Hi, the orthopaedic clinics we supply keep asking for a complete above-knee leg for active wearers: socket, knee, shin, foot and an openwork calf cover. They fit it to the patient themselves. Today they piece it together from several makers and lose days on it. We'd build about 200 a year, each to order. The first is a right leg for a 100 kg man who puts 1,200 N on the foot when walking. Knee centre to sole is 475 mm, in a size 42 shoe with a 10 mm heel.

The knee has to swing freely when he walks, yet hold at least 70 Nm anywhere from straight to 90°, so he can go down stairs step over step. It should bend to at least 105° for kneeling. If the battery or electronics fail, he must still be able to stand and let himself down into a chair. One charge lasts 36 hours. Keep it under 5.5 kg with liner and shoe, and the calf within 140 mm wide and 150 mm deep, so trousers go over it. It sees rain and sweat, from −10 to 40 °C. No belt to hold it on.

Clinics must be able to swap in their own stock: the usual four-screw pyramid (16 mm square at the top, 12 mm tall, on a dome 36 mm across), 30 mm tube and the M36 × 1.5 socket thread. They want at least 6° of tilt each way at socket and foot, and toe-out in steps of 10° or finer. They won't pay more than €14,000, which leaves us about €5,000 for parts and labour. We're a small precision machine shop with a nylon powder printer. There's no money for moulds, and we have no laminating room.

---

## What the leg has to carry

- Walking: 1,200 N. On the ball of the foot, about 133 mm ahead of the tube, that is 160 Nm at the ankle.
- Stairs: 70 Nm in the knee, up to 90°.
- Turning on a planted foot: taken as 50 Nm of twist.
- Knocks at both ends of the knee's travel.

## Braking a knee on one small cell

| Question | Option | At the brief's limits | Result |
|---|---|---|---|
| Knee | Motor drives it | 5 W for 36 h is 180 Wh, close to 1 kg of cells | Too heavy |
| | Friction drum, 30 mm radius | 70 Nm / (0.03 m × 0.3) = 7.8 kN of clamping at each step | Wears, and sweat changes the grip |
| | Four-bar linkage | Locks by geometry near straight only | No hold at 90° |
| | Oil damper with small valves | 70 Nm / 14.9 mm = 4.7 kN, or 104 bar, at 90° | Chosen |
| Socket | Carbon laminate | Needs a laminating room and hand work | Out |
| | Moulded | A mould for each wearer | Out |
| | Printed nylon | No tooling, follows the scan | Chosen |
| Toe-out | Clamped thread alone | About 30 Nm of friction against 50 Nm | Slips |
| | Dog screws in a slotted crown | 50 Nm / (32 mm × 11.9 mm²) = 131 MPa of shear | Chosen |

The hip swings the leg; the damper brakes it, and a light coil spring inside helps the shin forward. The motors therefore turn nothing but valves.

## A 24 mm piston on a 25 mm crank

The damper stands behind a single knee axle. Its rod is pinned to the head 25 mm from the axis and is pushed in as the knee bends, and its foot is pinned in the frame 146 mm below. A relief valve opens at 120 bar, so in bending the piston never sees more than 12 MPa × 452 mm² = 5.4 kN.

| Knee angle | Lever | Brake at 120 bar |
|---|---|---|
| 0° | 19.6 mm | 106 Nm |
| 40° | 25.0 mm | 136 Nm |
| 90° | 14.9 mm | 81 Nm |

The rod eye's bush, 10 × 10 mm, bears 54 MPa of its 140. All three knee pivots run dry in PTFE-lined bushes on hardened stainless pins, since rain comes through the cover. A sprung accumulator piston takes the rod's volume and the oil's swelling.

## Valves that fall to a safe place

Each direction has a rotary spool on a 10 mm gear motor. The motor gives 0.92 mNm × 64 × 0.7 = 41 mNm; spring, seal and flow need 35 at most. Without power, springs turn both spools to their stops. The extension valve stands open there, so the knee can straighten. The flexion valve leaves 0.08 mm². At 40° of bend, 50 Nm is 44 bar, which drives 5 ml/s through it: 11 mm/s of piston, or 25°/s of knee. At 90° it is 74 bar and 6.5 ml/s: 14 mm/s on a lever of 14.9 mm, or 55°/s. Twice the opening would let the knee yield there at 110°/s, which can drop him into the chair.

## Soft landings at straight and at kneeling

Two polyurethane rollers on the head bed in a trough of their own radius on the frame. Their lever is 26 mm, so 120 Nm load them with 4.6 kN. A 6 mm pin across the 41 mm pocket would bend with about 1,300 MPa; a sleeve over nearly the pocket's whole width takes the bending. Beyond that load the head's cheeks land on the frame. At 120° two rubber pads take the knock, and 1° later metal lands flat, so kneeling doesn't load the damper.

## Meeting the clinics' stock parts

Pyramids sit at knee and foot; at each, four M8 screws draw a receiver down on the dome. The upper receiver carries the M36 × 1.5 thread and ends in a crown with ten slots. Eight threads in the anchor's ring face them, so two opposed screws lock every 9°. A cam lever and collar take the play out of the thread.

A stock socket may lack the 5 mm that the crown takes above the thread. For such sockets a second upper receiver, which the model doesn't show, comes in the box: the same part, turned off at the end of the thread.

The 30 × 2 mm tube bends with 160 Nm / 1,155 mm³ = 139 MPa; 7075 yields at 503, but every step repeats the load, so fatigue at the cup's edge governs and must be tested. The lower receiver's cup sees 160 Nm / 1,664 mm³ = 96 MPa.

## A socket and cover for one wearer

The socket has a 4 mm wall and a thick end. Nylon creeps under screws, so four M6 screws run through steel spacers faced 0.1 mm shorter than the nylon: it is squeezed by that much and no more. Lips on the liner hold suction. A 4.6 kg leg hanging still needs 45 N / 15,000 mm² = 0.03 bar; the swing pulls harder.

The cover is two 3 mm shells, split at the sides and joined by four screws and magnets. It is about 370 mm long; the buyer must still say whether the printer takes it and the socket. Behind the damper, which can reach 80 °C, wide windows would let a finger in, so the cover has 5 mm slits there.

## Pieces, materials and processes

At 200 a year nothing repays a die.

| Pieces | Material | Process | What it asks of the shape |
|---|---|---|---|
| Knee head, frame, cylinder, rod eye, tube clamp, coupler collar and lever | 7075-T6 | Milled | Cutter radii in pockets; aligned bores in one set-up |
| Gland, piston, motor holders | 7075-T6 | Turned | Seats in one chucking |
| Receivers, pyramid, foot block | Stainless 420 | Turned or milled, hardened | Open access for a dovetail cutter on the pyramids |
| Axle, pivot pins, rod, roller sleeve, valve sleeves and spools | Stainless 420 | Turned, hardened; running faces ground | Plain diameters |
| Anchor | Titanium grade 2 | Turned, slit | Weighs 58% of steel |
| Accumulator housing and plug, socket plate, pin caps | 6061-T6 | Milled or turned | – |
| Tube | 7075-T6 | Sawn | Length only |
| Socket, cover, front housing, brackets; knee, axle and sensor caps | PA12 | Powder printed | Walls mostly 1.5 to 4 mm |
| Rollers; flexion pads | TPU; nitrile | Cut | Plain rings and discs |

Steel in the head and frame would weigh 2.8 times as much. That decides 7075.

## Bought parts and leads

Carbon foot springs, foot shell, liner, shoe, bushes, seals, check and relief valves, motors, sensors and cell are catalogue parts. This avoids laminating and serves the price.

The cell and board lie in the frame's front under a gasketed housing. An angle sensor at the axle and two strain gauges inside the tube report to the board. The motor leads pass under the damper's lower pivot, where it moves least, then through slit grommets.

## Assembly and service

1. Build the damper on the bench and fill it with 35 ml of oil, with its accumulator piston held by a threaded rod. Shut the screws, take that rod out and press the piston rod in with 2 kN, the motors dead: it should yield at 11 mm/s. Outside 9 to 13 mm/s, change the flexion spool together with its sleeve, since they are lapped as a pair.
2. Clamp the tube into the frame, join the head with the axle, and pin the damper at both ends.
3. Fit board, cell and housing, then the foot.
4. Bond the socket to its anchor, set the toe-out, and align.
5. Close the cover.

The damper comes out whole once its three leads are unplugged and its two pins drawn. Socket and foot come off by their set screws.

## Check

| Target | Verdict |
|---|---|
| 100 kg, 1,200 N | To be tested on a whole leg, for strength and fatigue; tube 139 MPa, cup 96 MPa |
| 475 mm knee to sole | Met, with a 192 mm tube |
| Size 42 shoe, 10 mm heel | Met as drawn |
| 70 Nm from straight to 90° | Met by calculation below 80 °C: 81 Nm at the worst angle, 90°. Missed above, where the knee yields: the longest descent has to be agreed and the damper's cooling worked out for it |
| Free swing | To be tested |
| Bend of 105° | Met as drawn: 120°; to be tested with the guard behind the knee |
| Safe without power | Standing and sitting down to be tested; by calculation the knee yields at 25°/s at 40° and 55°/s at 90° |
| 36 h | Missed in the cold and as the cell ages; 38 h calculated (1,800 mAh / 47 mA) for a new cell at room temperature; current to be measured |
| 5.5 kg | 4.6 kg estimated; to be weighed |
| Calf 140 × 150 mm | Met: 126 × 131 mm overall, grips included |
| Rain, sweat, −10 to 40 °C | Oil room reaches down to −15 °C; sealing, and swing with thick oil at −10 °C, to be tested; a coat against sweat must be chosen for the bare 7075 parts, such as head, frame, tube and tube clamp |
| No belt | Suction, to be tested |
| Stock interfaces | Sizes met, free swapping missed: a stock socket must hold its own turn, and a stock tube needs the gauges and the lower receiver bonded to it first. The lower receiver must clamp the tube and carry the gauges; how it grips and where the gauges sit have to be worked out. A stock socket on the receiver without a crown must be tested at 50 Nm of twist, and so must the clamp; the clamp and its gauges also at 160 Nm of bending |
| 6° of tilt | Met: 7° in any one direction |
| Toe-out steps | Met: 9° |
| €5,000 | Not costed; parts and labour must be added up before release; printed nylon, no moulds and catalogue foot springs serve it |

Weak spots, all still open:

- Near full bend the damper's lever falls to 0.4 mm, so it hardly brakes there. Kneeling down must be tried; if the knee drops, the crank must stand steeper, which costs hold near straight.
- Without power, 50 Nm at 90° lets the knee yield at about 55°/s, twice the speed at 40°. So small an opening hangs on the exact angle of the spool's stop: 1° changes it by a third, so the speed is measured on each damper. If he sits down too fast, the stop must leave a smaller opening.
- Long descents heat the oil. The knee warns at 65 °C, and from 80 °C the valves stay on their stops until it cools. Metal that hot burns a hand above the cover's low rim behind the knee, where the damper stands bare. A soft guard that folds in kneeling must close that gap; its shape, its fixing and its folds have to be worked out. The windows in the flanks open on the frame's walls, and one lets the charging plug in; whether a finger reaches round the walls to the damper must be tried. The cooling must be tested with the guard and the slits, and so must the bend, of which 105° must remain: at 120° a socket leaned back clears the damper by only a few millimetres.
- The battery margin is only 2 h, with a new cell at room temperature; cold and age will eat into it. A larger cell, in a bigger front housing, must give 36 h at the measured current even when cold and aged: 36 h × 47 mA = 1,692 mAh if the calculated current holds. The cell's size, and the room for it behind the cover's front, have to be worked out.
- Facing spacers to each socket costs hand work, which the costing must include.

The model below doesn't have the guard, the larger cell or the clamping lower receiver yet. The guard, the damper's cooling, the load test of the whole leg and the tests of suction and of sitting down without power hold up the leg's release to any wearer, the cell and the lower receiver its sale to clinics.

design.py (build123d, millimetres) builds the pieces and their assembly, and ends with product, the parts list, where each made piece names the folder of its shop programs. Its other words: bodies: what moves as one, the first standing still; joins: how the copies of a body hold; joints: a tree, each at 0 in the pose drawn; after: joints that move first; holds_by: the pair that keeps a setting, or hand, or load; stops: copies that meet at the end of a range; loops: pins that close a linkage; springs: their two ends; cables: drawn only; order: each copy with the way it comes from, and how far; show: about six seconds of the product at work; stands: false if it is held, hung or bolted down; mounted: what a wall, door or bench holds; in_place: wound, tied or threaded where it sits; carries: the load of its use; yearly: how many are made in a year; spec: the ratings, loads, sizes and flows of such a product; drives: what moves each axis. Part 1 of 4:

FILE: design.py
"""Right above-knee prosthetic leg: socket, coupler, single-axis knee with a servo-valve oil damper, tube, leaf-spring foot and lattice cover."""

import functools
import math
from bisect import bisect
from collections import namedtuple
from itertools import accumulate

from build123d import *


PX, NX, PY, NY, PZ, NZ = (1, 0, 0), (-1, 0, 0), (0, 1, 0), (0, -1, 0), (0, 0, 1), (0, 0, -1)
SIDES = (1, -1)  # inner side (+x), outer side (-x); the toes point to -y
PITCH = {2.5: 0.45, 3: 0.5, 4: 0.7, 5: 0.8, 6: 1, 8: 1.25}
POINT, JIG_POINT = math.tan(math.radians(20)), math.tan(math.radians(31))  # height of a 140 and of a 118 degree drill point for each mm of radius
PRESS, WRAP_PRESS = 0.03, 0.04  # valve inserts, which lie in oil, are pressed in so tight; wrapped bushes are so much larger than their H7 seats
TIGHT, PLAY = 0.06, 0.03  # interference and running clearance of made pieces, on the shaft
SNUG = 0.01  # where sweat reaches 7075, steel sits only so tight in its H7 seat, and retaining compound holds and seals it

# A hole: kind is "drill", "ream", "bore" (flat floor) or "tap"; lead is the chamfer at its mouth and cone its angle, 60 where an O-ring goes in.
Bore = namedtuple("Bore", "at along d depth kind through lead pitch cone point", defaults=("drill", False, 0, None, 90, POINT))
Groove = namedtuple("Groove", "d z0 z1")
Thread = namedtuple("Thread", "d pitch z0 z1")


def polar(r, degrees):
    return r * math.cos(math.radians(degrees)), r * math.sin(math.radians(degrees))


# ---------------------------------------------------------------- pose and links
KNEE_HEIGHT, SHIN_LEAN, THIGH_LEAN = 503.7, 20, 12
FLEXION, FULL_FLEXION = SHIN_LEAN + THIGH_LEAN, 120
SOLE_BELOW_KNEE = 475
UPPER_DOME_Z, LOWER_DOME_Z = 31, 74  # dome centres above the knee axis and above the sole
ALIGNMENT, BACKED_OUT = 7, 1260  # tilt each way at both pyramids, and how far the set screws are turned out for it
CRANK, CRANK_ANGLE = 25, 30  # upper damper pivot from the knee axis, above the level with the leg straight
CRANK_PIN = polar(CRANK, CRANK_ANGLE)
PIVOT_Y, PIVOT_Z = -2, -146  # lower damper pivot


def damper_at(flexion):
    """Distance between the damper's pivots, and its lean backward."""
    y, z = polar(CRANK, CRANK_ANGLE - flexion)
    return math.hypot(y - PIVOT_Y, z - PIVOT_Z), math.degrees(math.atan2(y - PIVOT_Y, z - PIVOT_Z))


DAMPER_LENGTH, DAMPER_LEAN = damper_at(FLEXION)
DAMPER_LONGEST, DAMPER_SHORTEST = damper_at(0)[0], damper_at(FULL_FLEXION)[0]

# ---------------------------------------------------------------- pyramid and receivers (origin: centre of the dome)
# Standard prosthetic pyramid: 16 square and 12 tall on a dome 36 across; the receiver has four M8 set screws.
DOME_R, DOME_D, PYRAMID_TOP, PYRAMID_TALL, PYRAMID_TAPER, POST_D = 24, 36, 16, 12, 8, 20.5
PYRAMID_SEAT, PYRAMID_ROOT = 14, 21.5
PYRAMID_END = PYRAMID_ROOT + PYRAMID_TALL
SHANK_D, SHANK_END, SHANK_FILLET, PIN_D = 18, -8, 2, 8  # the knee's pyramid has a shank; the foot's is one piece with its block


def dome_z(r):
    return math.sqrt(DOME_R**2 - r**2)


def dome_r(z):
    return dome_z(z)


DOME_OUT = [(DOME_D / 2, PYRAMID_SEAT), (DOME_D / 2, dome_z(DOME_D / 2)), (dome_r(PYRAMID_ROOT), PYRAMID_ROOT, DOME_R), (POST_D / 2, PYRAMID_ROOT), (POST_D / 2, PYRAMID_END - 0.5), (POST_D / 2 - 0.5, PYRAMID_END)]
SHANK_R = (SHANK_D + SNUG) / 2
PYRAMID_OUT = [(SHANK_D / 2 - 0.5, SHANK_END), (SHANK_R, SHANK_END + 1), (SHANK_R, PYRAMID_SEAT - SHANK_FILLET), (SHANK_R + SHANK_FILLET, PYRAMID_SEAT, -SHANK_FILLET), *DOME_OUT]
PYRAMID_NECK = PYRAMID_TOP / 2 - PYRAMID_TALL * math.tan(math.radians(PYRAMID_TAPER))
PYRAMID_HOLES = [Bore((SHANK_D / 2 + 0.5, 0, 0), NX, PIN_D + 0.1, SHANK_D + 1, through=True)]  # the cross pin clocks the pyramid while the compound sets, and secures it

RECEIVER_D, RECEIVER_FOOT, RECEIVER_SHOULDER, CAVITY_D = 48, 17.5, 31.5, 30
SET_SCREW_D, SET_SCREW_LENGTH, SET_SCREW_TIP_Z = 8, 16, 27
SET_SCREW_TIP_R = PYRAMID_TOP / 2 - (PYRAMID_END - SET_SCREW_TIP_Z) * math.tan(math.radians(PYRAMID_TAPER))
SET_SCREW_TURNS = (-90, 0, 90, 180)
SET_SCREW_WAYS = [(*polar(-math.cos(math.radians(PYRAMID_TAPER)), a), math.sin(math.radians(PYRAMID_TAPER))) for a in SET_SCREW_TURNS]
SET_SCREW_TIPS = [(*polar(SET_SCREW_TIP_R, a), SET_SCREW_TIP_Z) for a in SET_SCREW_TURNS]
RECEIVER_HOLES = [Bore(tuple(Vector(tip) - Vector(way) * 18), way, SET_SCREW_D, 12, "tap", True) for tip, way in zip(SET_SCREW_TIPS, SET_SCREW_WAYS)]
RECEIVER_SKIRT = [(RECEIVER_D / 2 - 3, RECEIVER_FOOT), (RECEIVER_D / 2, RECEIVER_FOOT + 2), (RECEIVER_D / 2, RECEIVER_SHOULDER - 0.5)]
RECEIVER_SEAT = [(dome_r(RECEIVER_FOOT), RECEIVER_FOOT), (CAVITY_D / 2, dome_z(CAVITY_D / 2), DOME_R)]
CONNECTOR = Thread(36, 1.5, 34.5, 44)  # standard threaded connector M36 x 1.5
CONNECTOR_RELIEF = Groove(33.8, RECEIVER_SHOULDER, CONNECTOR.z0)
CROWN_D, CROWN_TOP, CROWN_SLOTS, CROWN_SLOT, CROWN_SLOT_DEEP = CONNECTOR_RELIEF.d, 49, 10, 4, 4.5  # a slotted crown above the thread takes the anchor's lock screws
SCREW_BOSS_WIDE, SCREW_BOSS_REACH, SCREW_BOSS_BLEND = 13, 19, 3.2  # the upper receiver has a boss at each set screw; its face lies so far from the screw's tip
UPPER_RECEIVER_HOLES = [Bore(tuple(Vector(tip) - Vector(way) * SCREW_BOSS_REACH), way, SET_SCREW_D, 13, "tap", True, 0.8) for tip, way in zip(SET_SCREW_TIPS, SET_SCREW_WAYS)]
SCREW_BOSS_FACE = [(SET_SCREW_TIP_R + SCREW_BOSS_REACH / math.cos(math.radians(PYRAMID_TAPER)) + (z - SET_SCREW_TIP_Z) * math.tan(math.radians(PYRAMID_TAPER)), z) for z in (RECEIVER_FOOT + 1.5, RECEIVER_SHOULDER - 1.7)]
UPPER_RECEIVER_OUT = [RECEIVER_SKIRT[0], *SCREW_BOSS_FACE, (RECEIVER_D / 2 - 0.5, RECEIVER_SHOULDER), (CONNECTOR.d / 2, RECEIVER_SHOULDER), (CONNECTOR.d / 2, CONNECTOR.z1 - 0.7), (CROWN_D / 2, CONNECTOR.z1),
                      (CROWN_D / 2, CROWN_TOP - 0.3), (CROWN_D / 2 - 0.3, CROWN_TOP)]
UPPER_RECEIVER_IN = [*RECEIVER_SEAT, (CAVITY_D / 2, CROWN_TOP)]

TUBE_D, TUBE_WALL, TUBE_INSERTION = 30, 2, 40  # standard 30 mm pylon tube
# The tube is bonded by its outside into the lower receiver's cup, which the foot's 160 Nm bend with 96 MPa
TUBE_SEAT, CUP_END, CUP_D, CUP_BORE, CUP_BLEND, LEDGE_BORE, CAVITY_END = 40, 76, 34.5, TUBE_D + 0.2, 7, 24, 36
LOWER_RECEIVER_OUT = [*RECEIVER_SKIRT, (CUP_D / 2 + 1, TUBE_SEAT), (CUP_D / 2, TUBE_SEAT + CUP_BLEND), (CUP_D / 2, CUP_END - 4), (CUP_D / 2 - 0.9, CUP_END)]
LOWER_RECEIVER_IN = [*RECEIVER_SEAT, (CAVITY_D / 2, CAVITY_END - 1), (LEDGE_BORE / 2, CAVITY_END + 0.5), (LEDGE_BORE / 2, TUBE_SEAT), (CUP_BORE / 2, TUBE_SEAT), (CUP_BORE / 2, CUP_END - 0.4), (CUP_BORE / 2 + 0.4, CUP_END)]
GAUGE_Z, GAUGE_WIDE, GAUGE_LONG, GAUGE_THICK = -316, 8, 12, 1  # a gauge inside the tube's front and one inside its back read the ankle's moment alone

# ---------------------------------------------------------------- anchor and coupler clamp (origin: lower end of the anchor)
ANCHOR_Z, ANCHOR_D, ANCHOR_TALL, SLEEVE_D, COLLAR_TALL = 63, 45, 25.5, 41, 8.5
ANCHOR_THREAD = Thread(CONNECTOR.d, CONNECTOR.pitch, 0, 11.5)
ANCHOR_RELIEF = Groove(36.4, ANCHOR_THREAD.z1, 18.5)
ANCHOR_OUT = [(SLEEVE_D / 2 - 0.5, 0), (SLEEVE_D / 2 - 0.02, 0.5), (SLEEVE_D / 2 - 0.02, COLLAR_TALL), (ANCHOR_D / 2 - 0.5, COLLAR_TALL), (ANCHOR_D / 2, COLLAR_TALL + 0.5), (ANCHOR_D / 2, ANCHOR_TALL - 0.8), (ANCHOR_D / 2 - 0.8, ANCHOR_TALL)]
ANCHOR_IN = [(CONNECTOR.d / 2 + 0.3, 0), (CONNECTOR.d / 2, 0.3), (CONNECTOR.d / 2, ANCHOR_RELIEF.z1), (0, ANCHOR_RELIEF.z1)]
ANCHOR_SLIT, TONGUE_TALL, TONGUE_CUT = 2, 6.8, 1.5  # a slit and a cut half way round free two tongues under the collar
SOCKET_BOLTS = [polar(14.5, a) for a in (45, 135, 225, 315)]
ANCHOR_HOLES = [Bore((x, y, ANCHOR_TALL), NZ, 6, ANCHOR_TALL - ANCHOR_RELIEF.z1, "tap", True) for x, y in SOCKET_BOLTS]
# Two opposed dog-point screws, ISO 4028, lock the leg's turn. Eight threads in the ring over ten slots in the crown set it in steps of 9 degrees; 50 Nm shear each dog with 130 MPa.
LOCK_Z, LOCK_D, LOCK_LONG, DOG_D, DOG_LONG, LOCK_TURNS = 15, 6, 10, 3.9, 3, (-90, 90)
LOCK_HOLES = [Bore((*polar(ANCHOR_D / 2, a), LOCK_Z), (*polar(-1, a), 0), LOCK_D, (ANCHOR_D - ANCHOR_RELIEF.d) / 2 + 0.5, "tap", True) for a in range(0, 360, 45)]
LOCK_SEAT = math.sqrt(CROWN_D**2 - CROWN_SLOT**2) / 2  # the screw's shoulder is tightened on the slot's edges

# The collar's outside is set off toward its lugs, so that the band is 4 thick at the back and 7 where the lugs bend it
COLLAR_D, COLLAR_OFFSET, COLLAR_SLIT, LUG_HALF, LUG_END, DRAW_X, DRAW_LENGTH = 52, 1.5, 3, 10, 38, 31.5, 40
COLLAR_HOLES = [Bore((DRAW_X, LUG_HALF, COLLAR_TALL / 2), NY, 4.8, 2 * LUG_HALF, through=True)]  # the draw rod floats; the thumb nut sets its pull
CAM_R, CAM_THROW, CAM_SHUT, BARREL_D = 6.5, 0.8, 80, 8  # the cam shuts 10 degrees past its highest point
CAM_CENTRE = polar(CAM_THROW, CAM_SHUT)
SADDLE_R, SADDLE_DEEP = 9, 0.5  # the cam's seat in the front lug
LEVER_PIN = (DRAW_X, SADDLE_DEEP - LUG_HALF - CAM_R - CAM_CENTRE[1])
BLADE, LEVER_SLOT, LEVER_SLOT_FACING, LEVER_SWING = 3, 4.5, 40, 110
# The blade ends in a thumb knob that lies on the collar. A set screw in the knob enters a hole in the collar and keeps the lever shut
KNOB_AT, KNOB_R, KNOB_BLEND, CATCH_D, CATCH_LONG, CATCH_DEEP, CATCH_OUT = 155, 3.5, 5.2, 3, 8, 1.5, 1440
CATCH_WAY = Vector(*polar(1, KNOB_AT))
CATCH_SPOT = Vector(COLLAR_OFFSET, 0, COLLAR_TALL / 2) + CATCH_WAY * COLLAR_D / 2
CATCH_HOLE = Bore(tuple(CATCH_SPOT), tuple(-CATCH_WAY), CATCH_D + 0.2, CATCH_DEEP - 0.25, point=JIG_POINT)
CATCH_THREAD = Bore(tuple(CATCH_SPOT + CATCH_WAY * 2 * KNOB_R - Vector(*LEVER_PIN)), tuple(-CATCH_WAY), CATCH_D, 2 * KNOB_R + 0.2, "tap", True)
LEVER_HOLES = [Bore((0, 0, COLLAR_TALL), NZ, BARREL_D, COLLAR_TALL, "ream", True, 0.3)]
BARREL_OUT = [(BARREL_D / 2 - 0.4, 0), (BARREL_D / 2 - PLAY, 0.4), (BARREL_D / 2 - PLAY, COLLAR_TALL - 0.4), (BARREL_D / 2 - 0.4, COLLAR_TALL)]
BARREL_HOLES = [Bore((0, BARREL_D / 2, COLLAR_TALL / 2), NY, 4, BARREL_D, "tap", True)]

# ---------------------------------------------------------------- socket (heights above the knee axis)
SOCKET_END, SOCKET_NECK_D, SOCKET_WALL, NECK_EAR, NECK_EAR_R = 82, 51, 4, 24.5, 5
SOCKET_ROWS = [(87, -25, 25, -25, 25, 2), (91, -34, 34, -34, 33, 2), (97, -44, 43, -43, 41, 2), (106, -54, 53, -52, 50, 2), (118, -63, 61, -60, 59, 2), (140, -70, 68, -67, 68, 2.05),
               (180, -74, 72, -72, 74, 2.1), (262, -77.5, 75.5, -78, 81, 2.2)]
SOCKET_ROOM = [(111, -43, 43, -42, 42, 2), (116, -51, 50, -49, 49, 2), (126, -59, 57, -56, 56, 2), (143, -66, 64, -63, 64, 2.05), (180, -70, 68, -68, 70, 2.1), (272, -73.5, 71.5, -74, 77, 2.2)]
SOCKET_FLOOR = SOCKET_ROOM[0][0]
# Above the last rows the wall flares away from the skin and ends in a round bead, low at the groin and higher over the hip
BRIM_FLARE_R, BRIM_FLARE, BRIM_BEAD_R, BRIM_RISE, BRIM_RISE_FROM = 30, 45, 4, 42, 200
PLATE_D, PLATE_THICK, PLATE_EDGE, ANCHOR_SEAT_R = 72, 6.5, 5, 0.8
PLATE_OUT = [(PLATE_D / 2 - PLATE_EDGE, 0), (PLATE_D / 2, PLATE_EDGE, PLATE_EDGE), (PLATE_D / 2, PLATE_THICK - 0.5), (PLATE_D / 2 - 0.5, PLATE_THICK)]
# The spacers are faced shorter than each socket's end measures, so the screws squeeze the nylon with 12 kN before plate and anchor land on them
SOCKET_GRIP, SOCKET_SQUEEZE, SPACER_D, SPACER_BORE = SOCKET_FLOOR - PLATE_THICK - ANCHOR_Z - ANCHOR_TALL, 0.1, 10, 6.4
SPACER_LONG = SOCKET_GRIP - SOCKET_SQUEEZE
SPACER_OUT = [(SPACER_D / 2 - 0.3, 0), (SPACER_D / 2, 0.3), (SPACER_D / 2, SPACER_LONG - 0.3), (SPACER_D / 2 - 0.3, SPACER_LONG)]
RESIN_AT, RESIN_R, RESIN_Z, RESIN_BOSS_D = -70, 30, 86, 7  # the small screw in the neck shuts the hole through which the anchor's seat is filled with epoxy
RESIN_HOLE = Bore((*polar(RESIN_R, RESIN_AT), RESIN_Z), (*polar(-1, RESIN_AT), 0), 2.3, RESIN_R - ANCHOR_D / 2, through=True)
PLATE_HOLES = [Bore((x, y, PLATE_THICK), NZ, 6.6, PLATE_THICK, through=True, lead=3.42) for x, y in SOCKET_BOLTS]
AIR_VALVE_Z, AIR_VALVE_X, AIR_VALVE_D, AIR_BOSS_D = 136, 70, 16, 28  # at the far end, below the liner's seal
LINER_WALL, LINER_END, LINER_GAP, LINER_TOP = 3, 12, 0.1, 307  # 3 mm grade, trimmed 12 above the brim all round
LINER_LIPS, LIP_WIDE, LIP_SQUEEZE = (180, 188, 196), 3, 1  # three lips seal on the socket's wall; 0.03 bar of suction below them carries the leg

# ---------------------------------------------------------------- knee head (origin: knee axis, leg straight)
EAR_INNER, WRAP, END_PLAY = 20, 1, 0.3  # all knee pivots run dry in wrapped PTFE-lined bushes with wall and flange of 1, on hardened stainless pins
HEAD_HALF, HUB_HALF, HUB_R, CRANK_BOSS_R, SHOULDER_Z, SHOULDER_R, HEAD_EDGE = 26, EAR_INNER - WRAP - END_PLAY / 2, 16.5, 9, 27, 25, 2.5
HEAD_TOP = UPPER_DOME_Z + PYRAMID_SEAT
AXLE_D, PIVOT_D, EAR_R, EAR_ROOM = 12, 10, 16, 20
ROLLER_Y, ROLLER_Z, ROLLER_D, ROLLER_WIDE, ROLLER_PIN_D, LOBE_R = -26, 16.5, 15, 10, 6, 6.5
ROLLER_X, ROLLER_BORE, ROLLER_SEAT_D, ROLLER_SLEEVE_D, ROLLER_SLEEVE_HALF = 8.5, 9, 9.2, 10, 20.35  # both rollers are stretched into grooves of one sleeve
WINDOW_HALF, WINDOW_TOP, WINDOW_R = 20.5, 36, 11
CHEEK_Z = ROLLER_Z - LOBE_R
# The rollers are polyurethane of 95 Shore A and bed in a trough of their own radius: 50 Nm press them in by 0.45, or 1 degree.
OVERSTRETCH = 2.5  # degrees past straight at which, beyond 120 Nm, the cheeks land flat on the frame's ledge
OVERBEND = 1  # degrees past full flexion at which the pads have given and the cheeks land flat on the frame's back edges
HEAD_CIRCLES = [(0, 0, HUB_R), (*CRANK_PIN, CRANK_BOSS_R), (17, HEAD_TOP - 3, 3), (-18, HEAD_TOP - 6, 6), (-8, 22, 24), (ROLLER_Y, ROLLER_Z, LOBE_R), (-HUB_R - 6.5, CHEEK_Z - 6.5, -6.5)]
FORK_HALF, FORK_FLOOR, FORK_TOP, FORK_R = 5.5, 11.5, 30, 4.5
CAP_D, CAP_THICK, CAP_SEAT, CAP_SEAT_D = 14, 7, 25, 14.6
AXLE_FLAT, AXLE_FLAT_WIDE, AXLE_HALF = 5.2, 8, 27.5
MAGNET_D, MAGNET_THICK, MAGNET_LIFT, CARRIER_D, CARRIER_STEM = 6, 2.5, 3, 9, 3  # the magnet stands clear of the steel axle
CARRIER_TALL = MAGNET_LIFT + MAGNET_THICK
CRANK_PIN_HALF, CRANK_GROOVE = 16, Groove(9, 9.5, 14)  # the crank pin slides in against a floor, and a set screw bears in its groove
HEAD_CROSS_HOLES = [Bore((HUB_HALF, 0, 0), NX, AXLE_D, 2 * HUB_HALF, "ream", True, 0.5),
                    Bore((HUB_HALF, *CRANK_PIN), NX, PIVOT_D, HUB_HALF + CRANK_PIN_HALF, "bore", lead=0.5), Bore((-CRANK_PIN_HALF, *CRANK_PIN), NX, 5, HUB_HALF - CRANK_PIN_HALF, through=True),
                    Bore((CAP_SEAT, 0, UPPER_DOME_Z), NX, PIN_D, 2 * CAP_SEAT, "ream", True, 0.4), Bore((HEAD_HALF, ROLLER_Y, ROLLER_Z), NX, ROLLER_PIN_D, 2 * HEAD_HALF, "ream", True, 0.3)]
HEAD_SEAT = Bore((0, 0, HEAD_TOP), NZ, SHANK_D, PYRAMID_SEAT - SHANK_END + 0.5, "bore", lead=SHANK_FILLET)
CRANK_SCREW_X = (CRANK_GROOVE.z0 + CRANK_GROOVE.z1) / 2
HEAD_SET_SCREWS = [Bore((0, FORK_FLOOR, 0), NY, 4, FORK_FLOOR - AXLE_D / 2 + 1, "tap", True), Bore((CRANK_SCREW_X, CRANK_PIN[0] + CRANK_BOSS_R, CRANK_PIN[1]), NY, 4, CRANK_BOSS_R - PIVOT_D / 2 + 1, "tap", True)]
KNEE_CAP_LINING, KNEE_CAP_BROW, KNEE_CAP_GAP, KNEE_CAP_NOTCH_R = 1.5, 24.5, 0.2, 3
ROLLER_SLEEVE_OUT = [(ROLLER_SLEEVE_D / 2 - 0.4, -ROLLER_SLEEVE_HALF), (ROLLER_SLEEVE_D / 2, 0.4 - ROLLER_SLEEVE_HALF), (ROLLER_SLEEVE_D / 2, ROLLER_SLEEVE_HALF - 0.4), (ROLLER_SLEEVE_D / 2 - 0.4, ROLLER_SLEEVE_HALF)]
ROLLER_SLEEVE_BORE, ROLLER_GROOVES = ROLLER_PIN_D + 0.1, [Groove(ROLLER_SEAT_D, s * ROLLER_X - ROLLER_WIDE / 2, s * ROLLER_X + ROLLER_WIDE / 2) for s in SIDES]
AXLE_OUT = [(AXLE_D / 2 - 0.5, -AXLE_HALF), ((AXLE_D - PLAY) / 2, -AXLE_HALF + 0.6), ((AXLE_D - PLAY) / 2, AXLE_HALF - 0.6), (AXLE_D / 2 - 0.5, AXLE_HALF)]
AXLE_HOLES = [Bore((0, 0, AXLE_HALF), NZ, MAGNET_D + 0.1, CARRIER_STEM + 0.5)]
CARRIER_OUT = [(MAGNET_D / 2 - 0.4, -CARRIER_STEM), (MAGNET_D / 2, 0.4 - CARRIER_STEM), (MAGNET_D / 2, 0), (CARRIER_D / 2, 0), (CARRIER_D / 2, CARRIER_TALL - 0.3), (CARRIER_D / 2 - 0.3, CARRIER_TALL)]
CARRIER_HOLES = [Bore((0, 0, CARRIER_TALL), NZ, MAGNET_D + 0.1, MAGNET_THICK, "bore")]
CAP_OUT = [(CAP_D / 2 - 0.3, 0), (CAP_D / 2, 0.3), (CAP_D / 2, CAP_THICK - 2), (CAP_D / 2 - 2, CAP_THICK, 2)]
CAP_WAIST = Groove(12, 1, 4)
CAP_IN = [(2.25, 0), (2.25, CAP_THICK - 2.23), (4.48, CAP_THICK)]  # countersunk for ISO 10642 M4

# ---------------------------------------------------------------- knee frame (origin: knee axis)
FRAME_HALF, FRAME_FRONT, FRAME_EDGE, WALL_INNER, WEB_BACK = 28, -31, 2, 23, -22
LEDGE_Z, STOP_BAR_TOP, STOP_BAR_HALF = 8.8, 10, 19.5  # a bar on the ledge has the trough in which the stop rollers land when the leg is straight
FLUTE_Y, FLUTE_ENDS, FLUTE_WIDE, FLUTE_DEEP = -23, (-27, -95), 5, 1  # a flute runs down each side rail
FRAME_FLOOR, NECK_TOP, FRAME_END, NECK_D, NECK_SLIT, SLIT_TOP = -166, -177, -209, 36, 2, -182
TUBE_TOP = FRAME_END + TUBE_INSERTION
TUBE_LENGTH = TUBE_TOP + SOLE_BELOW_KNEE - LOWER_DOME_Z - TUBE_SEAT


def frame_side(ledge, nose):
    """The side view with its calf bulge"""
    return [(20, NECK_TOP), (42, -128, 50), (42, -84, 40), (EAR_R, -46, 30), (EAR_R, EAR_R, EAR_R), (-EAR_R * POINT, EAR_R, EAR_R),
            (-EAR_R * POINT - (EAR_R - ledge) / math.tan(math.radians(40)), ledge, 9), (FRAME_FRONT, ledge, nose), (FRAME_FRONT, -171, 4), (-22.5, NECK_TOP)]


FRAME_BACK = frame_side(LEDGE_Z, 3)
FRAME_FLANK = [(21, NECK_TOP), (FRAME_HALF, -157, 20), (FRAME_HALF, 20)]
FRAME_ROOM = [(18, FRAME_FLOOR, 9), (WALL_INNER, -156, 9), (WALL_INNER, -39, 9), (EAR_INNER, -32, 9), (EAR_INNER, 30)]
BAY_HALF, BAY_TOP, BAY_END, BAY_FLOOR, BAY_R = 19.5, -4, -160, -25, 4.5  # pocket for the cell and the board
WAIST_Z, WAIST_R, WAIST_BLEND = -67, 5.3, 4.1  # the bay narrows round the housing's middle screws
MAIN_BUSH_LONG, PIVOT_BUSH_LONG, BUSH_FLANGE = 9, 17, 4  # ISO 3547 flanged bushes 12 x 14 x 9 and 10 x 12 x 17; at the relief pressure no bush bears over 55 MPa of its 140
CROSS_PIN_HALF, PIVOT_PIN_HALF = CAP_SEAT - 0.1, FRAME_HALF - 0.1  # a little short, so that their caps bear on head and frame
AXLE_CAP_R, AXLE_CAP_THICK, AXLE_CAP_TURN, AXLE_CAP_WALL = 16, 4.5, 210, 1.5
SENSOR_CAP_THICK, SENSOR_CAP_TAIL, SENSOR_CAP_TAIL_R, SENSOR_CAP_WAY = 10, 30, 5, 3.6
AXLE_CAP_BOLT_R, AXLE_CAP_BOLTS, SENSOR_D, SENSOR_HOLE = 12, (60, 180, 300), 15, polar(SENSOR_CAP_TAIL, AXLE_CAP_TURN)
PAD_D, PAD_DEEP, PAD_X, PAD_Z = 5, 4, 23.5, -30  # two pads take the knock out of the flexion stop
PAD_TALL = PAD_DEEP + 0.5
BRACKET_Z, BRACKET_BOLTS = -120, (3, 27)
PORT_Y, PORT_Z, PORT_D = -8, -90, 8
HOUSING_BOLTS = [(s * x, z) for x, z in ((15, 2), (BAY_HALF, WAIST_Z), (12, -165)) for s in SIDES]
BOARD_Z, BOARD_WIDE, BOARD_LONG, BOARD_CORNER, BOARD_THICK, BOARD_LIFT = -110, 37, 68, 2, 1.6, 1.5
BOARD_HOLES = [(s * 14.5, y) for y in (22, -22) for s in SIDES]
# Each lead's plug (JST SH, 7.5 across its corners with six poles, 5.7 with four) passes the bare hole; a slit grommet or bush then closes it
GROMMETS, FLOOR_GROMMET_Y, SLEEVE_HOLE = [(11.5, -154), (-11.5, -154), (0, -154), (-8, -64)], -6, 6
GROMMET_HOLE, GROMMET_D, GROMMET_BARB = 8, 10, 8.8
LEAD_D, SENSOR_LEAD_D = 1.9, 1.2
TWIN_GROMMET, TWIN_BORES = GROMMETS[2], {-1.2: LEAD_D, 1.5: SENSOR_LEAD_D}  # the gauges' and the thermistor's lead share the middle one
FRAME_BORES = [Bore((FRAME_HALF, 0, 0), NX, AXLE_D + 2 * WRAP, 2 * FRAME_HALF, "ream", True, 0.5), Bore((FRAME_HALF, PIVOT_Y, PIVOT_Z), NX, PIVOT_D, 2 * FRAME_HALF, "ream", True, 0.4)]
EAR_MOUTHS = [FRAME_BORES[0]._replace(at=(s * EAR_INNER, 0, 0), along=(s, 0, 0), depth=FRAME_HALF - EAR_INNER) for s in SIDES]  # the bushes go in from between the ears
FRAME_SIDE_HOLES = [*(Bore((s * FRAME_HALF, *polar(AXLE_CAP_BOLT_R, AXLE_CAP_TURN + a)), (-s, 0, 0), 2.5, FRAME_HALF - EAR_INNER, "tap", True) for s in SIDES for a in AXLE_CAP_BOLTS),
                    *(Bore((s * FRAME_HALF, y, BRACKET_Z), (-s, 0, 0), 4, FRAME_HALF - WALL_INNER, "tap", True) for s in SIDES for y in BRACKET_BOLTS),
                    Bore((FRAME_HALF, *SENSOR_HOLE), NX, SLEEVE_HOLE, FRAME_HALF - BAY_HALF + 2.5, "bore"),
                    Bore((-FRAME_HALF, PORT_Y, PORT_Z), PX, PORT_D + 0.1, FRAME_HALF - WALL_INNER, through=True)]
FRAME_BACK_HOLES = [Bore((s * PAD_X, EAR_R, PAD_Z), NY, PAD_D, PAD_DEEP, "bore") for s in SIDES]
FRAME_FRONT_HOLES = [*(Bore((x, FRAME_FRONT, z), PY, 3, 5.5, "tap") for x, z in HOUSING_BOLTS),
                     *(Bore((x, BAY_FLOOR, BOARD_Z + y), PY, 2.5, WEB_BACK - BAY_FLOOR, "tap", True) for x, y in BOARD_HOLES),
                     *(Bore((x, BAY_FLOOR, z), PY, GROMMET_HOLE, WEB_BACK - BAY_FLOOR, through=True) for x, z in GROMMETS)]
FRAME_END_HOLES = [Bore((0, 0, FRAME_END), PZ, TUBE_D + 0.15, TUBE_INSERTION, "bore", lead=0.8),  # takes drawn tube of 29.9 to 30.1
                   Bore((0, FLOOR_GROMMET_Y, TUBE_TOP), PZ, GROMMET_HOLE, FRAME_FLOOR - TUBE_TOP, through=True)]

CLAMP_D, CLAMP_TALL, CLAMP_LUG, CLAMP_END, CLAMP_BOLT_Y, CLAMP_BOLTS, CLAMP_SEAT = 43, 28, 9, 32.5, 26, (7, 21), 7
CLAMP_Z = FRAME_END + 1
CLAMP_HOLES = [hole for z in CLAMP_BOLTS for hole in (Bore((CLAMP_LUG + 5, CLAMP_BOLT_Y, z), NX, 9.5, CLAMP_LUG + 5 - CLAMP_SEAT, "bore"), Bore((CLAMP_SEAT, CLAMP_BOLT_Y, z), NX, 5.5, CLAMP_SEAT - NECK_SLIT / 2, through=True),
                                                     Bore((-NECK_SLIT / 2, CLAMP_BOLT_Y, z), NX, 5, CLAMP_LUG - NECK_SLIT / 2, "tap", True))]

FOAM, FOAM_WIDE, FOAM_SQUEEZED = 2, 2.2, 1.4  # the housing's gasket lies in a rebate, whose rim lands on the frame
# Rows: height, half width, depth
HOUSING_ROWS = [(-169.5, 19.5, 6.5), (-163, 22.5, 9), (-150, 23.3, 11), (-80, 23.3, 11), (-8, 23.3, 11), (1, 23, 9.5), (7, 21, 6.5)]
HOUSING_ROOM, HOUSING_CHAMFER, HOUSING_SEAT = 7.5, 3.5, 4
BEEPER, SOUND_HOLE, MEMBRANE_D, MEMBRANE = (-11.5, 9), 2.5, 7, 0.3  # the beeper's place on the board, and the vent in front of it
BADGE_Z, BADGE_SEAT, BADGE_THICK = -16.5, 10, 1
BADGE_SIDE = [(5, -9.5, 5), (13, 0.5, 6), (13, 9.5, 4)]
CELL, CELL_Z = (34, 10, 50), -33  # lithium-ion cell 103450

# ---------------------------------------------------------------- damper (origin: lower pivot, z along the rod), all
PISTON_D, PISTON_TALL, ROD_D, ROD_PLAIN, EYE_R, EYE_WIDE, EYE_NECK, EYE_REACH = 24, 10, 8, 58, 9, 10, 11, 22
BODY_HALF, BODY_R, BODY_TOP, BODY_FOOT, BOSS_R, BOSS_BLEND, BORE_FLOOR = 16, 12, 96, 8, 9, 5.2, 12.5
BORE_COAT = 0.05  # the bare bore is so much oversize: the hard anodising closes it to 24.00, and it is then polished within H7
SPRING_POCKET_D, SPRING_SPIGOT_D, SPRING_GUIDE = 20.5, 16.4, 3  # a pocket in the floor and a spigot under the piston keep the spring's coils 1.7 or more off the bore
SPRING_FLOOR = BORE_FLOOR - SPRING_GUIDE
BLOCK_HALF, BLOCK_FRONT, BLOCK_BACK, BLOCK_FOOT, BLOCK_TOP = 22, 10, 30, -2, 90.5
GLAND_Z, GLAND_FLANGE_D, GLAND_TALL = 82.5, 31, 15.5
GLAND_THREAD = Thread(27, 1, 6.5, BODY_TOP - GLAND_Z - 1.6)
GLAND_RELIEF, GLAND_GROOVE = Groove(25.4, GLAND_THREAD.z1, BODY_TOP - GLAND_Z), Groove(21.6, 1.3, 3.4)
BUSH_D, BUSH_TALL, SEAL_D, SEAL_TALL, SEAL_END, WIPER_Z = 14, 6, 13, 4, 10.3, 12
GLAND_OUT = [(PISTON_D / 2 - 0.4, 0), (PISTON_D / 2 - PLAY, 0.4), (PISTON_D / 2 - PLAY, GLAND_THREAD.z0), (GLAND_THREAD.d / 2 - 0.7, GLAND_THREAD.z0), (GLAND_THREAD.d / 2, GLAND_THREAD.z0 + 0.7),
             (GLAND_THREAD.d / 2, GLAND_RELIEF.z1), (GLAND_FLANGE_D / 2, GLAND_RELIEF.z1), (GLAND_FLANGE_D / 2, GLAND_TALL - 0.5), (GLAND_FLANGE_D / 2 - 0.5, GLAND_TALL)]
GLAND_IN = [(BUSH_D / 2 + 0.4, 0), (BUSH_D / 2, 0.4), (BUSH_D / 2, BUSH_TALL), (SEAL_D / 2, BUSH_TALL), (SEAL_D / 2, SEAL_END), (4.25, SEAL_END), (4.25, WIPER_Z), (SEAL_D / 2, WIPER_Z), (SEAL_D / 2, GLAND_TALL - 0.4), (SEAL_D / 2 + 0.4, GLAND_TALL)]
GLAND_HOLES = [Bore((s * 9.5, 0, GLAND_TALL), NZ, 2.5, 2.5) for s in SIDES]  # for a pin spanner
BUSH_OUT = [((BUSH_D + TIGHT) / 2, 0), ((BUSH_D + TIGHT) / 2, BUSH_TALL - 0.6), (BUSH_D / 2 - 0.3, BUSH_TALL)]
BUSH_BORE = ROD_D + 0.02  # closes to the rod's nominal size when pressed in
ROD_THREAD_D, ROD_THREAD_LONG, ROD_NECK_D, ROD_NECK = 6, 9, 4.7, 2
ROD_THREADS = [Thread(ROD_THREAD_D, 1, -ROD_THREAD_LONG, -ROD_NECK), Thread(ROD_THREAD_D, 1, ROD_PLAIN + ROD_NECK, ROD_PLAIN + ROD_THREAD_LONG)]
ROD_RELIEFS = [Groove(ROD_NECK_D, -ROD_NECK, 0), Groove(ROD_NECK_D, ROD_PLAIN, ROD_PLAIN + ROD_NECK)]
ROD_OUT = [(2.3, -ROD_THREAD_LONG), (3, 0.7 - ROD_THREAD_LONG), (3, 0), (ROD_D / 2 - 0.3, 0), ((ROD_D - PLAY) / 2, 0.6), ((ROD_D - PLAY) / 2, ROD_PLAIN - 0.6), (ROD_D / 2 - 0.3, ROD_PLAIN), (3, ROD_PLAIN),
           (3, ROD_PLAIN + ROD_THREAD_LONG - 0.7), (2.3, ROD_PLAIN + ROD_THREAD_LONG)]
PISTON_OUT = [(SPRING_SPIGOT_D / 2 - 0.8, -SPRING_GUIDE), (SPRING_SPIGOT_D / 2, 0.8 - SPRING_GUIDE), (SPRING_SPIGOT_D / 2, 0),
              (PISTON_D / 2 - 0.5, 0), (PISTON_D / 2 - 0.15, 0.35), (PISTON_D / 2 - 0.15, PISTON_TALL - 0.35), (PISTON_D / 2 - 0.5, PISTON_TALL)]
GUIDE_STRIP, GUIDE_GROOVE, PISTON_GROOVE = 1.5, Groove(20.9, 1.2, 3.8), Groove(19.5, 5, 8.2)  # on the anodised piston the strip runs with 0.07 of play
PISTON_HOLES = [Bore((0, 0, PISTON_TALL), NZ, ROD_THREAD_D, PISTON_TALL + SPRING_GUIDE, "tap", True), *(Bore((s * 5.2, 0, -SPRING_GUIDE), PZ, 2.5, 2.5) for s in SIDES)]  # the rod's thread, and two for a pin spanner
EYE_HOLES = [Bore((EYE_WIDE / 2, 0, 0), NX, PIVOT_D + 2 * WRAP, EYE_WIDE, "ream", True, 0.3), Bore((0, 0, -EYE_REACH), PZ, ROD_THREAD_D, ROD_THREAD_LONG + 1.5, "tap")]  # the blind thread leaves the bush's seat whole

# The valves (origin: lower end of the sleeve). Inner one: flexion; outer one: extension. Oil goes from the groove round the sleeve through two opposed ports, so that it doesn't press the spool aside, and out of the spool's top.
VALVE_X, VALVE_Y, VALVE_Z, VALVE_D, VALVE_LONG, VALVE_TURN = 12, 19, 51, 11.5, 33, 110
# Degrees from open: where a spool is shut, and where the flexion and the extension spool rest without power.
# The flexion spool rests beyond shut, on the tips of its opposite grooves: through their 0.08 mm2 the knee yields at about 25 degrees a second under 50 Nm.
VALVE_SHUT, VALVE_RESTS = 90, (106.7, 0)
SPOOL_D, PASSAGE_D, VALVE_PORT_D, VALVE_PORT_Z, VALVE_GROOVE = 7, 3, 2.5, 24, Groove(9.5, 19, 29)
METER_R, METER_DEEP, METER_WIDE = 5, 0.6, 0.6  # crescent grooves beside the spool's cross hole: 0.6 mm2 in all at 46 degrees from open, falling evenly to nothing at 76
SPRING_ROOM_D, SPRING_ROOM, NOTCH_TALL, STOP_PIN_D, STOP_PIN_LONG, STOP_PIN_REACH, STOP_PIN_Z = 10, 12, 15, 2, 8, 5, 13.5
SPOOL_FLOAT, SPOOL_SLOT, SPOOL_SLOT_DEEP = 0.1, 1.5, 3.2
# The land over the ports is lapped to its sleeve, 0.004 a side: shut, with oil ISO VG 22, the knee sinks 0.1 degrees a second under 50 Nm. The rest is slimmer, since the sleeve's pressed ends close in.
SPOOL_LAND = Groove(SPOOL_D - 0.008, VALVE_PORT_Z - 3, VALVE_PORT_Z + 3)
VALVE_OUT = [(VALVE_D / 2 - 0.15, 0), ((VALVE_D + PRESS) / 2, 0.2), ((VALVE_D + PRESS) / 2, VALVE_LONG - 1), (VALVE_D / 2 - 0.3, VALVE_LONG)]
VALVE_IN = [(SPRING_ROOM_D / 2, 0), (SPRING_ROOM_D / 2, SPRING_ROOM), (SPOOL_D / 2 + 0.2, SPRING_ROOM), (SPOOL_D / 2, SPRING_ROOM + 0.2), (SPOOL_D / 2, VALVE_LONG)]
VALVE_HOLES = [Bore((VALVE_GROOVE.d / 2, 0, VALVE_PORT_Z), NX, VALVE_PORT_D, VALVE_GROOVE.d, through=True)]
SPOOL_OUT = [(SPOOL_D / 2 - 0.3, SPOOL_FLOAT), ((SPOOL_D - PLAY) / 2, SPOOL_FLOAT + 0.3), ((SPOOL_D - PLAY) / 2, SPOOL_LAND.z0 - 0.5), (SPOOL_LAND.d / 2, SPOOL_LAND.z0), (SPOOL_LAND.d / 2, SPOOL_LAND.z1),
             ((SPOOL_D - PLAY) / 2, SPOOL_LAND.z1 + 0.5), ((SPOOL_D - PLAY) / 2, VALVE_LONG - SPOOL_FLOAT - 0.5), (SPOOL_D / 2 - 0.5, VALVE_LONG - SPOOL_FLOAT)]
SPOOL_BORE = Bore((0, 0, VALVE_LONG - SPOOL_FLOAT), NZ, PASSAGE_D, VALVE_LONG - SPOOL_FLOAT - STOP_PIN_Z + 0.5)  # down to the pin holes, so that both ends see the same pressure
SPOOL_HOLES = [Bore((SPOOL_D / 2, 0, VALVE_PORT_Z), NX, PASSAGE_D, SPOOL_D, through=True),
               *(Bore((*polar(SPOOL_D / 2, -a), STOP_PIN_Z), (*polar(-1, -a), 0), STOP_PIN_D, SPOOL_D, through=True) for a in VALVE_RESTS)]  # the hole that takes the stop pin sets where it rests
Torsion = namedtuple("Torsion", "wire r coils pitch bend tang leg preload")
VALVE_SPRING = Torsion(0.6, 4.25, 11, 0.7, 1.2, 6, 3.5, 150)  # 12 mNm on the stop and 21 at the far end, against 4 to turn the dead motor and its seal
# Its tang lies across the spool's slot, cocked against both flanks and shut in by the motor's blade; its leg stands 3 deep in a hole in the sleeve, one hole for each valve.
TANG_Z, TANG_COCKED, LEG_AT, SPRING_TURNS = 2.85, 7, -20, (VALVE_RESTS[0], VALVE_RESTS[1] + 180)
LEG_R = math.hypot(VALVE_SPRING.r, VALVE_SPRING.bend)
LEG_HOLES = [Bore((*polar(LEG_R, LEG_AT + a), SPRING_ROOM), PZ, 0.8, 3.5) for a in SPRING_TURNS]
MOTOR_D, MOTOR_LONG, MOTOR_NOSE, MOTOR_SHAFT_D, MOTOR_BLADE, MOTOR_BLADE_TALL = 10, 40, Thread(6, 0.5, 0, 3.5), 3, 1.4, 2.3
# The motor hangs by its nose in a holder (origin: the motor's face) that is piloted in the sleeve's own bore; a slit bush shuts it in the block.
HOLDER_D, HOLDER_TALL, MOTOR_ROOM_D, MOTOR_BUSH_TALL, SHAFT_RING_D, SHAFT_RING_DEEP = 12, 9, 12.5, 3.5, 4.65, 1.3
HOLDER_Z, HOLDER_NECK, HOLDER_GROOVE = VALVE_Z - HOLDER_TALL, Groove(11.4, 1, 4.2), Groove(10.4, 6.3, 7.7)
HOLDER_OUT = [(MOTOR_ROOM_D / 2 - 0.3, 0), ((MOTOR_ROOM_D - PLAY) / 2, 0.3), ((MOTOR_ROOM_D - PLAY) / 2, 2), ((HOLDER_D - PLAY) / 2, 2), ((HOLDER_D - PLAY) / 2, HOLDER_TALL - 0.3), (HOLDER_D / 2 - 0.3, HOLDER_TALL)]
HOLDER_HOLES = [Bore((0, 0, HOLDER_TALL), NZ, MOTOR_SHAFT_D + 0.2, HOLDER_TALL, through=True), Bore((0, 0, HOLDER_TALL), NZ, SHAFT_RING_D, SHAFT_RING_DEEP, "bore"),
                Bore((0, 0, 0), PZ, MOTOR_NOSE.d, MOTOR_NOSE.z1 + 0.8, "tap", pitch=MOTOR_NOSE.pitch)]
HOLDER_SCREW_Z = HOLDER_Z + (HOLDER_NECK.z0 + HOLDER_NECK.z1) / 2

# The oil ways. A riser takes the lower room's oil up to the flexion valve; the relief valve opens from it into the gallery, and both check valves open from the gallery into the cylinder.
RELIEF_Z, PORT_LEVELS, INSERT_D, INSERT_LONG, RISER_Y, RISER_D, RISER_STEP = 17, (28, 81), 8, 13, 15.5, 4, 44
FEED_LEVELS = (VALVE_Z + VALVE_GROOVE.z0 + PASSAGE_D / 2, VALVE_Z + VALVE_GROOVE.z1 - PASSAGE_D / 2)
OUTLET_X, OUTLET_Z = 11.5, VALVE_Z + VALVE_LONG + 0.5
MANIFOLD_BOLTS = [(s * 18.75, z) for z in (13, 47.5, 82) for s in SIDES]
CYLINDER_PIVOT = Bore((BODY_HALF, 0, 0), NX, PIVOT_D + 2 * WRAP, 2 * BODY_HALF, "ream", True, 0.4)
CYLINDER_BORE = Bore((0, 0, BODY_TOP), NZ, PISTON_D + BORE_COAT, BODY_TOP - BORE_FLOOR, "bore")
SPRING_POCKET = Bore((0, 0, BORE_FLOOR), NZ, SPRING_POCKET_D, SPRING_GUIDE, "bore")
PROBE_Y, PROBE_D, PROBE_LONG = 24, 3, 10  # a thermistor, bonded into the valve block beside the riser, reads the oil's heat
PROBE_HOLE = Bore((0, PROBE_Y, BLOCK_FOOT), PZ, PROBE_D + 0.1, PROBE_LONG)
CYLINDER_THREAD = Thread(GLAND_THREAD.d, GLAND_THREAD.pitch, GLAND_Z + GLAND_THREAD.z0 - 0.2, BODY_TOP)
CYLINDER_STEP, CYLINDER_LEAD = CYLINDER_THREAD.z0 - 1.7, 0.8  # the seals enter the bore over a chamfer
VALVE_STEPS = (BLOCK_FOOT, HOLDER_Z + HOLDER_NECK.z1 + 0.3, VALVE_Z + NOTCH_TALL, VALVE_Z + VALVE_LONG)
VALVE_SEATS = [Bore((s * VALVE_X, VALVE_Y, z0), PZ, d, z1 - z0, "bore", lead=lead, cone=60)
               for d, lead, z0, z1 in zip((MOTOR_ROOM_D, HOLDER_D, VALVE_D), (0.3, 0.2, 0), VALVE_STEPS, VALVE_STEPS[1:]) for s in SIDES]
RISER = [Bore((0, RISER_Y, z0), PZ, d, z1 - z0) for d, z0, z1 in ((RISER_D, BLOCK_FOOT, RISER_STEP), (PASSAGE_D, RISER_STEP, FEED_LEVELS[0] + PASSAGE_D / 2))]
FEEDS = [Bore((s * BLOCK_HALF, RISER_Y, z), (-s, 0, 0), PASSAGE_D, BLOCK_HALF + 1) for s, z in zip(SIDES, FEED_LEVELS)]
EXPANDER_SEATS = [hole._replace(d=hole.d + 1, depth=hole.d + 1, kind="bore") for hole in (*FEEDS, RISER[0])]  # each plug is as long as wide
EXPANDER_BITE = 0.1  # a plug slides in, and its ball then spreads its ribs into the wall
CYLINDER_SIDE_HOLES = [*FEEDS, *(Bore((s * BLOCK_HALF, VALVE_Y, HOLDER_SCREW_Z), (-s, 0, 0), 3, BLOCK_HALF - VALVE_X - MOTOR_ROOM_D / 2 + 0.5, "tap", True) for s in SIDES)]

CYLINDER_BACK_HOLES = [*(Bore((s * OUTLET_X, BLOCK_BACK, OUTLET_Z), NY, PASSAGE_D, BLOCK_BACK - VALVE_Y + PASSAGE_D / 2) for s in SIDES),
                       *(Bore((0, BLOCK_BACK, z), NY, INSERT_D - PRESS, INSERT_LONG, "ream", lead=0.3) for z in (RELIEF_Z, *PORT_LEVELS)),
                       *(Bore((0, BLOCK_BACK - INSERT_LONG, z), NY, PASSAGE_D, BLOCK_BACK - INSERT_LONG - PISTON_D / 2 + 0.5, through=True) for z in (RELIEF_Z, *PORT_LEVELS)),
                       *(Bore((x, BLOCK_BACK, z), NY, 3, 5.3, "tap") for x, z in MANIFOLD_BOLTS)]
MANIFOLD_FOOT, MANIFOLD_FLANGE, BARREL_HALF, BARREL_BACK, BARREL_TOP, BARREL_EDGE = BLOCK_FOOT - 11, 5.5, 12, 24, 53, 10  # the barrel lies low, clear of the socket in kneeling
GALLERY_HALF, GALLERY_FOOT, GALLERY_TOP, GALLERY_DEEP, GALLERY_R = 13.1, 12.5, 86.5, 1.5, 2.1
GALLERY_CORD, GALLERY_LAND, RING_GROOVE_WIDE, RING_GROOVE_DEEP = 1.5, 0.9, 2, 1.15  # an O-ring in a closed groove round the gallery; the flange lands on the block
ACCUMULATOR_Y, ACCUMULATOR_D, ACCUMULATOR_END, ACCUMULATOR_TALL, ACCUMULATOR_FILLED = 12, 18, 43, 11, 39.5
# Filled with 35 ml of oil at 20 C and the leg straight, the piston's top stands at ACCUMULATOR_FILLED; its travel covers the rod and -15 to 140 C, more than an endless descent brings.
# An M3 setting rod through the plug holds it there until the fill screw and the bleed screw at the gallery's top are shut.
ACCUMULATOR_THREAD = Thread(20, 1, 0, 6)
ACCUMULATOR_TOP = ACCUMULATOR_FILLED - (DAMPER_LONGEST - DAMPER_LENGTH) * (ROD_D / ACCUMULATOR_D) ** 2  # the rod's volume is pushed into the accumulator
ACCUMULATOR_STEP = MANIFOLD_FOOT + 9.5
ACCUMULATOR_MOUTH = [Bore((0, ACCUMULATOR_Y, MANIFOLD_FOOT), PZ, d, z - MANIFOLD_FOOT, "bore") for d, z in ((ACCUMULATOR_THREAD.d, ACCUMULATOR_STEP - 2), (ACCUMULATOR_THREAD.d - ACCUMULATOR_THREAD.pitch, ACCUMULATOR_STEP))]
ACCUMULATOR_BORE = Bore((0, ACCUMULATOR_Y, ACCUMULATOR_STEP), PZ, ACCUMULATOR_D, ACCUMULATOR_END - ACCUMULATOR_STEP, "ream", lead=0.45, cone=60)
BLEED_Z = GALLERY_TOP - 1.5
MANIFOLD_FACE_HOLES = [*(Bore((x, 0, z), PY, 3.4, MANIFOLD_FLANGE, through=True) for x, z in MANIFOLD_BOLTS), Bore((0, GALLERY_DEEP, ACCUMULATOR_END + 0.5), PY, PASSAGE_D, 5, through=True),
                       Bore((0, GALLERY_DEEP, BLEED_Z), PY, 3, MANIFOLD_FLANGE - GALLERY_DEEP, "tap", True)]
FILL_HOLE = Bore((0, ACCUMULATOR_Y, BARREL_TOP), NZ, 4, BARREL_TOP - ACCUMULATOR_END - 1.5, "tap", True)
ACCUMULATOR_OUT = [(ACCUMULATOR_D / 2 - 0.3, 0), (ACCUMULATOR_D / 2 - 0.04, 0.25), (ACCUMULATOR_D / 2 - 0.04, ACCUMULATOR_TALL - 0.25), (ACCUMULATOR_D / 2 - 0.3, ACCUMULATOR_TALL)]
ACCUMULATOR_GROOVE, ACCUMULATOR_HOLES = Groove(15.5, 4.5, 6.6), [Bore((0, 0, 0), PZ, 3, 6, "tap")]
PLUG_HEAD_D, PLUG_HEAD, PLUG_POST_D, PLUG_POST, PLUG_SLOT, PLUG_SLOT_DEEP = 23, 3, 12.5, 22, 2, 1.5
PLUG_RELIEF = Groove(18.5, 0, 1.6)
PLUG_OUT = [(PLUG_HEAD_D / 2 - 0.5, -PLUG_HEAD), (PLUG_HEAD_D / 2, 0.5 - PLUG_HEAD), (PLUG_HEAD_D / 2, 0), (ACCUMULATOR_THREAD.d / 2, 0), (ACCUMULATOR_THREAD.d / 2, ACCUMULATOR_THREAD.z1 - 0.7),
            (ACCUMULATOR_THREAD.d / 2 - 0.7, ACCUMULATOR_THREAD.z1), (PLUG_POST_D / 2, ACCUMULATOR_THREAD.z1), (PLUG_POST_D / 2, PLUG_POST - 1), (PLUG_POST_D / 2 - 0.7, PLUG_POST)]
PLUG_HOLES = [Bore((0, 0, PLUG_POST), NZ, 3.4, PLUG_POST + PLUG_HEAD, through=True)]  # vents the spring's room
Coil = namedtuple("Coil", "wire outer coils free fitted")
PISTON_Z = DAMPER_LENGTH - EYE_REACH - ROD_PLAIN - PISTON_TALL
EXTENSION_SPRING = Coil(1.6, 20, 8.75, 82, PISTON_Z - SPRING_FLOOR)  # 26 N straight, 74 N kneeling; a stride swings its stress by 400 MPa
ACCUMULATOR_SPRING = Coil(1.5, 16.5, 6.75, 52, ACCUMULATOR_TOP - ACCUMULATOR_TALL - MANIFOLD_FOOT - ACCUMULATOR_THREAD.z1)
PIVOT_SPACER_D, PIVOT_SPACER_BORE, PIVOT_SPACER_WIDE = 18, PIVOT_D + 2 * WRAP + 0.2, WALL_INNER - END_PLAY / 2 - WRAP - BODY_HALF  # held under the pivot bush's flange
PIVOT_SPACER_OUT = [(PIVOT_SPACER_D / 2 - 0.4, 0), (PIVOT_SPACER_D / 2, 0.4), (PIVOT_SPACER_D / 2, PIVOT_SPACER_WIDE - 0.4), (PIVOT_SPACER_D / 2 - 0.4, PIVOT_SPACER_WIDE)]


def pin_out(d, half):
    return [(d / 2 - 0.4, -half), ((d - PLAY) / 2, 0.5 - half), ((d - PLAY) / 2, half - 0.5), (d / 2 - 0.4, half)]


def pin_holes(half):
    return [Bore((0, 0, s * half), (0, 0, -s), 4, 11, "tap", lead=0.3) for s in SIDES]


# ---------------------------------------------------------------- foot (origin: the shoe's sole under the tube), all but the shoe
# The leaves are tapered carbon laminate, 60 GPa, bought by size and weight class. 1230 N bend the toe by 25 and the heel by 14, with at most 435 MPa of the laminate's 1000.
# Each has runs (a length, or a radius and degrees) along its one smooth face, and its thickness at the ends of the runs.
LEAF_Z, LEAF_SLOPE, LEAF_END, HEEL_BOLT_Y, BOLT_LAND, FORE_SEAT = 52, 16, 44, -77, 8, -8
FORE_THICK, FORE_MIDDLE, FORE_TIP, FORE_WIDE, FORE_ROOT, FORE_R, FORE_BEND, TOE_LONG, TOE_R = 7, 6, 2.5, 54, -95, 150, 24, 28, 18
FORE_STATIONS = (FORE_ROOT, HEEL_BOLT_Y - BOLT_LAND, HEEL_BOLT_Y + BOLT_LAND, FORE_SEAT, LEAF_END)
FORE_RUNS, FORE_THICKS = [TOE_LONG, (FORE_R, FORE_BEND), *(b - a for a, b in zip(FORE_STATIONS, FORE_STATIONS[1:]))], [FORE_TIP, 3.2, 5.2, FORE_MIDDLE, FORE_MIDDLE, FORE_THICK, FORE_THICK]
TOE_SLIT, TOE_SLIT_END, TOE_HOLE = 2, -110, 5
HEEL_THICK, HEEL_TIP, HEEL_WIDE, HEEL_START, HEEL_TAIL, HEEL_END_R = 6.5, 3, 48, -88, 14, 14
HEEL_RUNS, HEEL_THICKS = [32, (80, -22), 50, (50, 16), HEEL_TAIL], [HEEL_THICK, HEEL_THICK, 6, 3.8, 3.2, HEEL_TIP]
LEAF_CORNER, BLOCK_BOLTS, HEEL_BOLTS = 6, [(s * 11, 30) for s in SIDES], [(s * 13, HEEL_BOLT_Y) for s in SIDES]
FORE_HOLES = [*(Bore((x, y, 0), PZ, 9, FORE_THICK, through=True, lead=4.46) for x, y in BLOCK_BOLTS), *(Bore((x, y, 0), PZ, 6.6, FORE_MIDDLE, through=True) for x, y in HEEL_BOLTS)]
HEEL_HOLES = [Bore((x, y, -HEEL_THICK), PZ, 6.6, HEEL_THICK, through=True, lead=3.42) for x, y in HEEL_BOLTS]
HEEL_PAD_WIDE, HEEL_PAD_SPAN = 40, (14, 40)
LEAF = Pos(0, 0, LEAF_Z) * Rot(LEAF_SLOPE, 0, 0)
LEAF_IN_BLOCK = Pos(0, 0, -LOWER_DOME_Z) * LEAF
FOOT_BLOCK_HALF, FOOT_BLOCK_TOE, FOOT_BLOCK_NOSE = 19, -15, 9  # the leaf bends free ahead of the rounded nose


def on_leaf(y, z):
    """A point of the forefoot leaf's side view, seen from the foot block."""
    p = (LEAF_IN_BLOCK * Pos(0, y, z)).position
    return p.Y, p.Z


FOOT_BLOCK_SIDE = [(*on_leaf(FOOT_BLOCK_TOE, FORE_THICK), FOOT_BLOCK_NOSE), (*on_leaf(LEAF_END, FORE_THICK), 2), (*on_leaf(LEAF_END, FORE_THICK + 12), 5), (24, PYRAMID_SEAT), (-21, PYRAMID_SEAT)]
FOOT_BLOCK_WINDOWS = [Bore((FOOT_BLOCK_HALF, y, z), NX, d, 2 * FOOT_BLOCK_HALF, through=True) for y, z, d in ((-5, -1, 18), (11, 2, 10))]  # they lighten the block
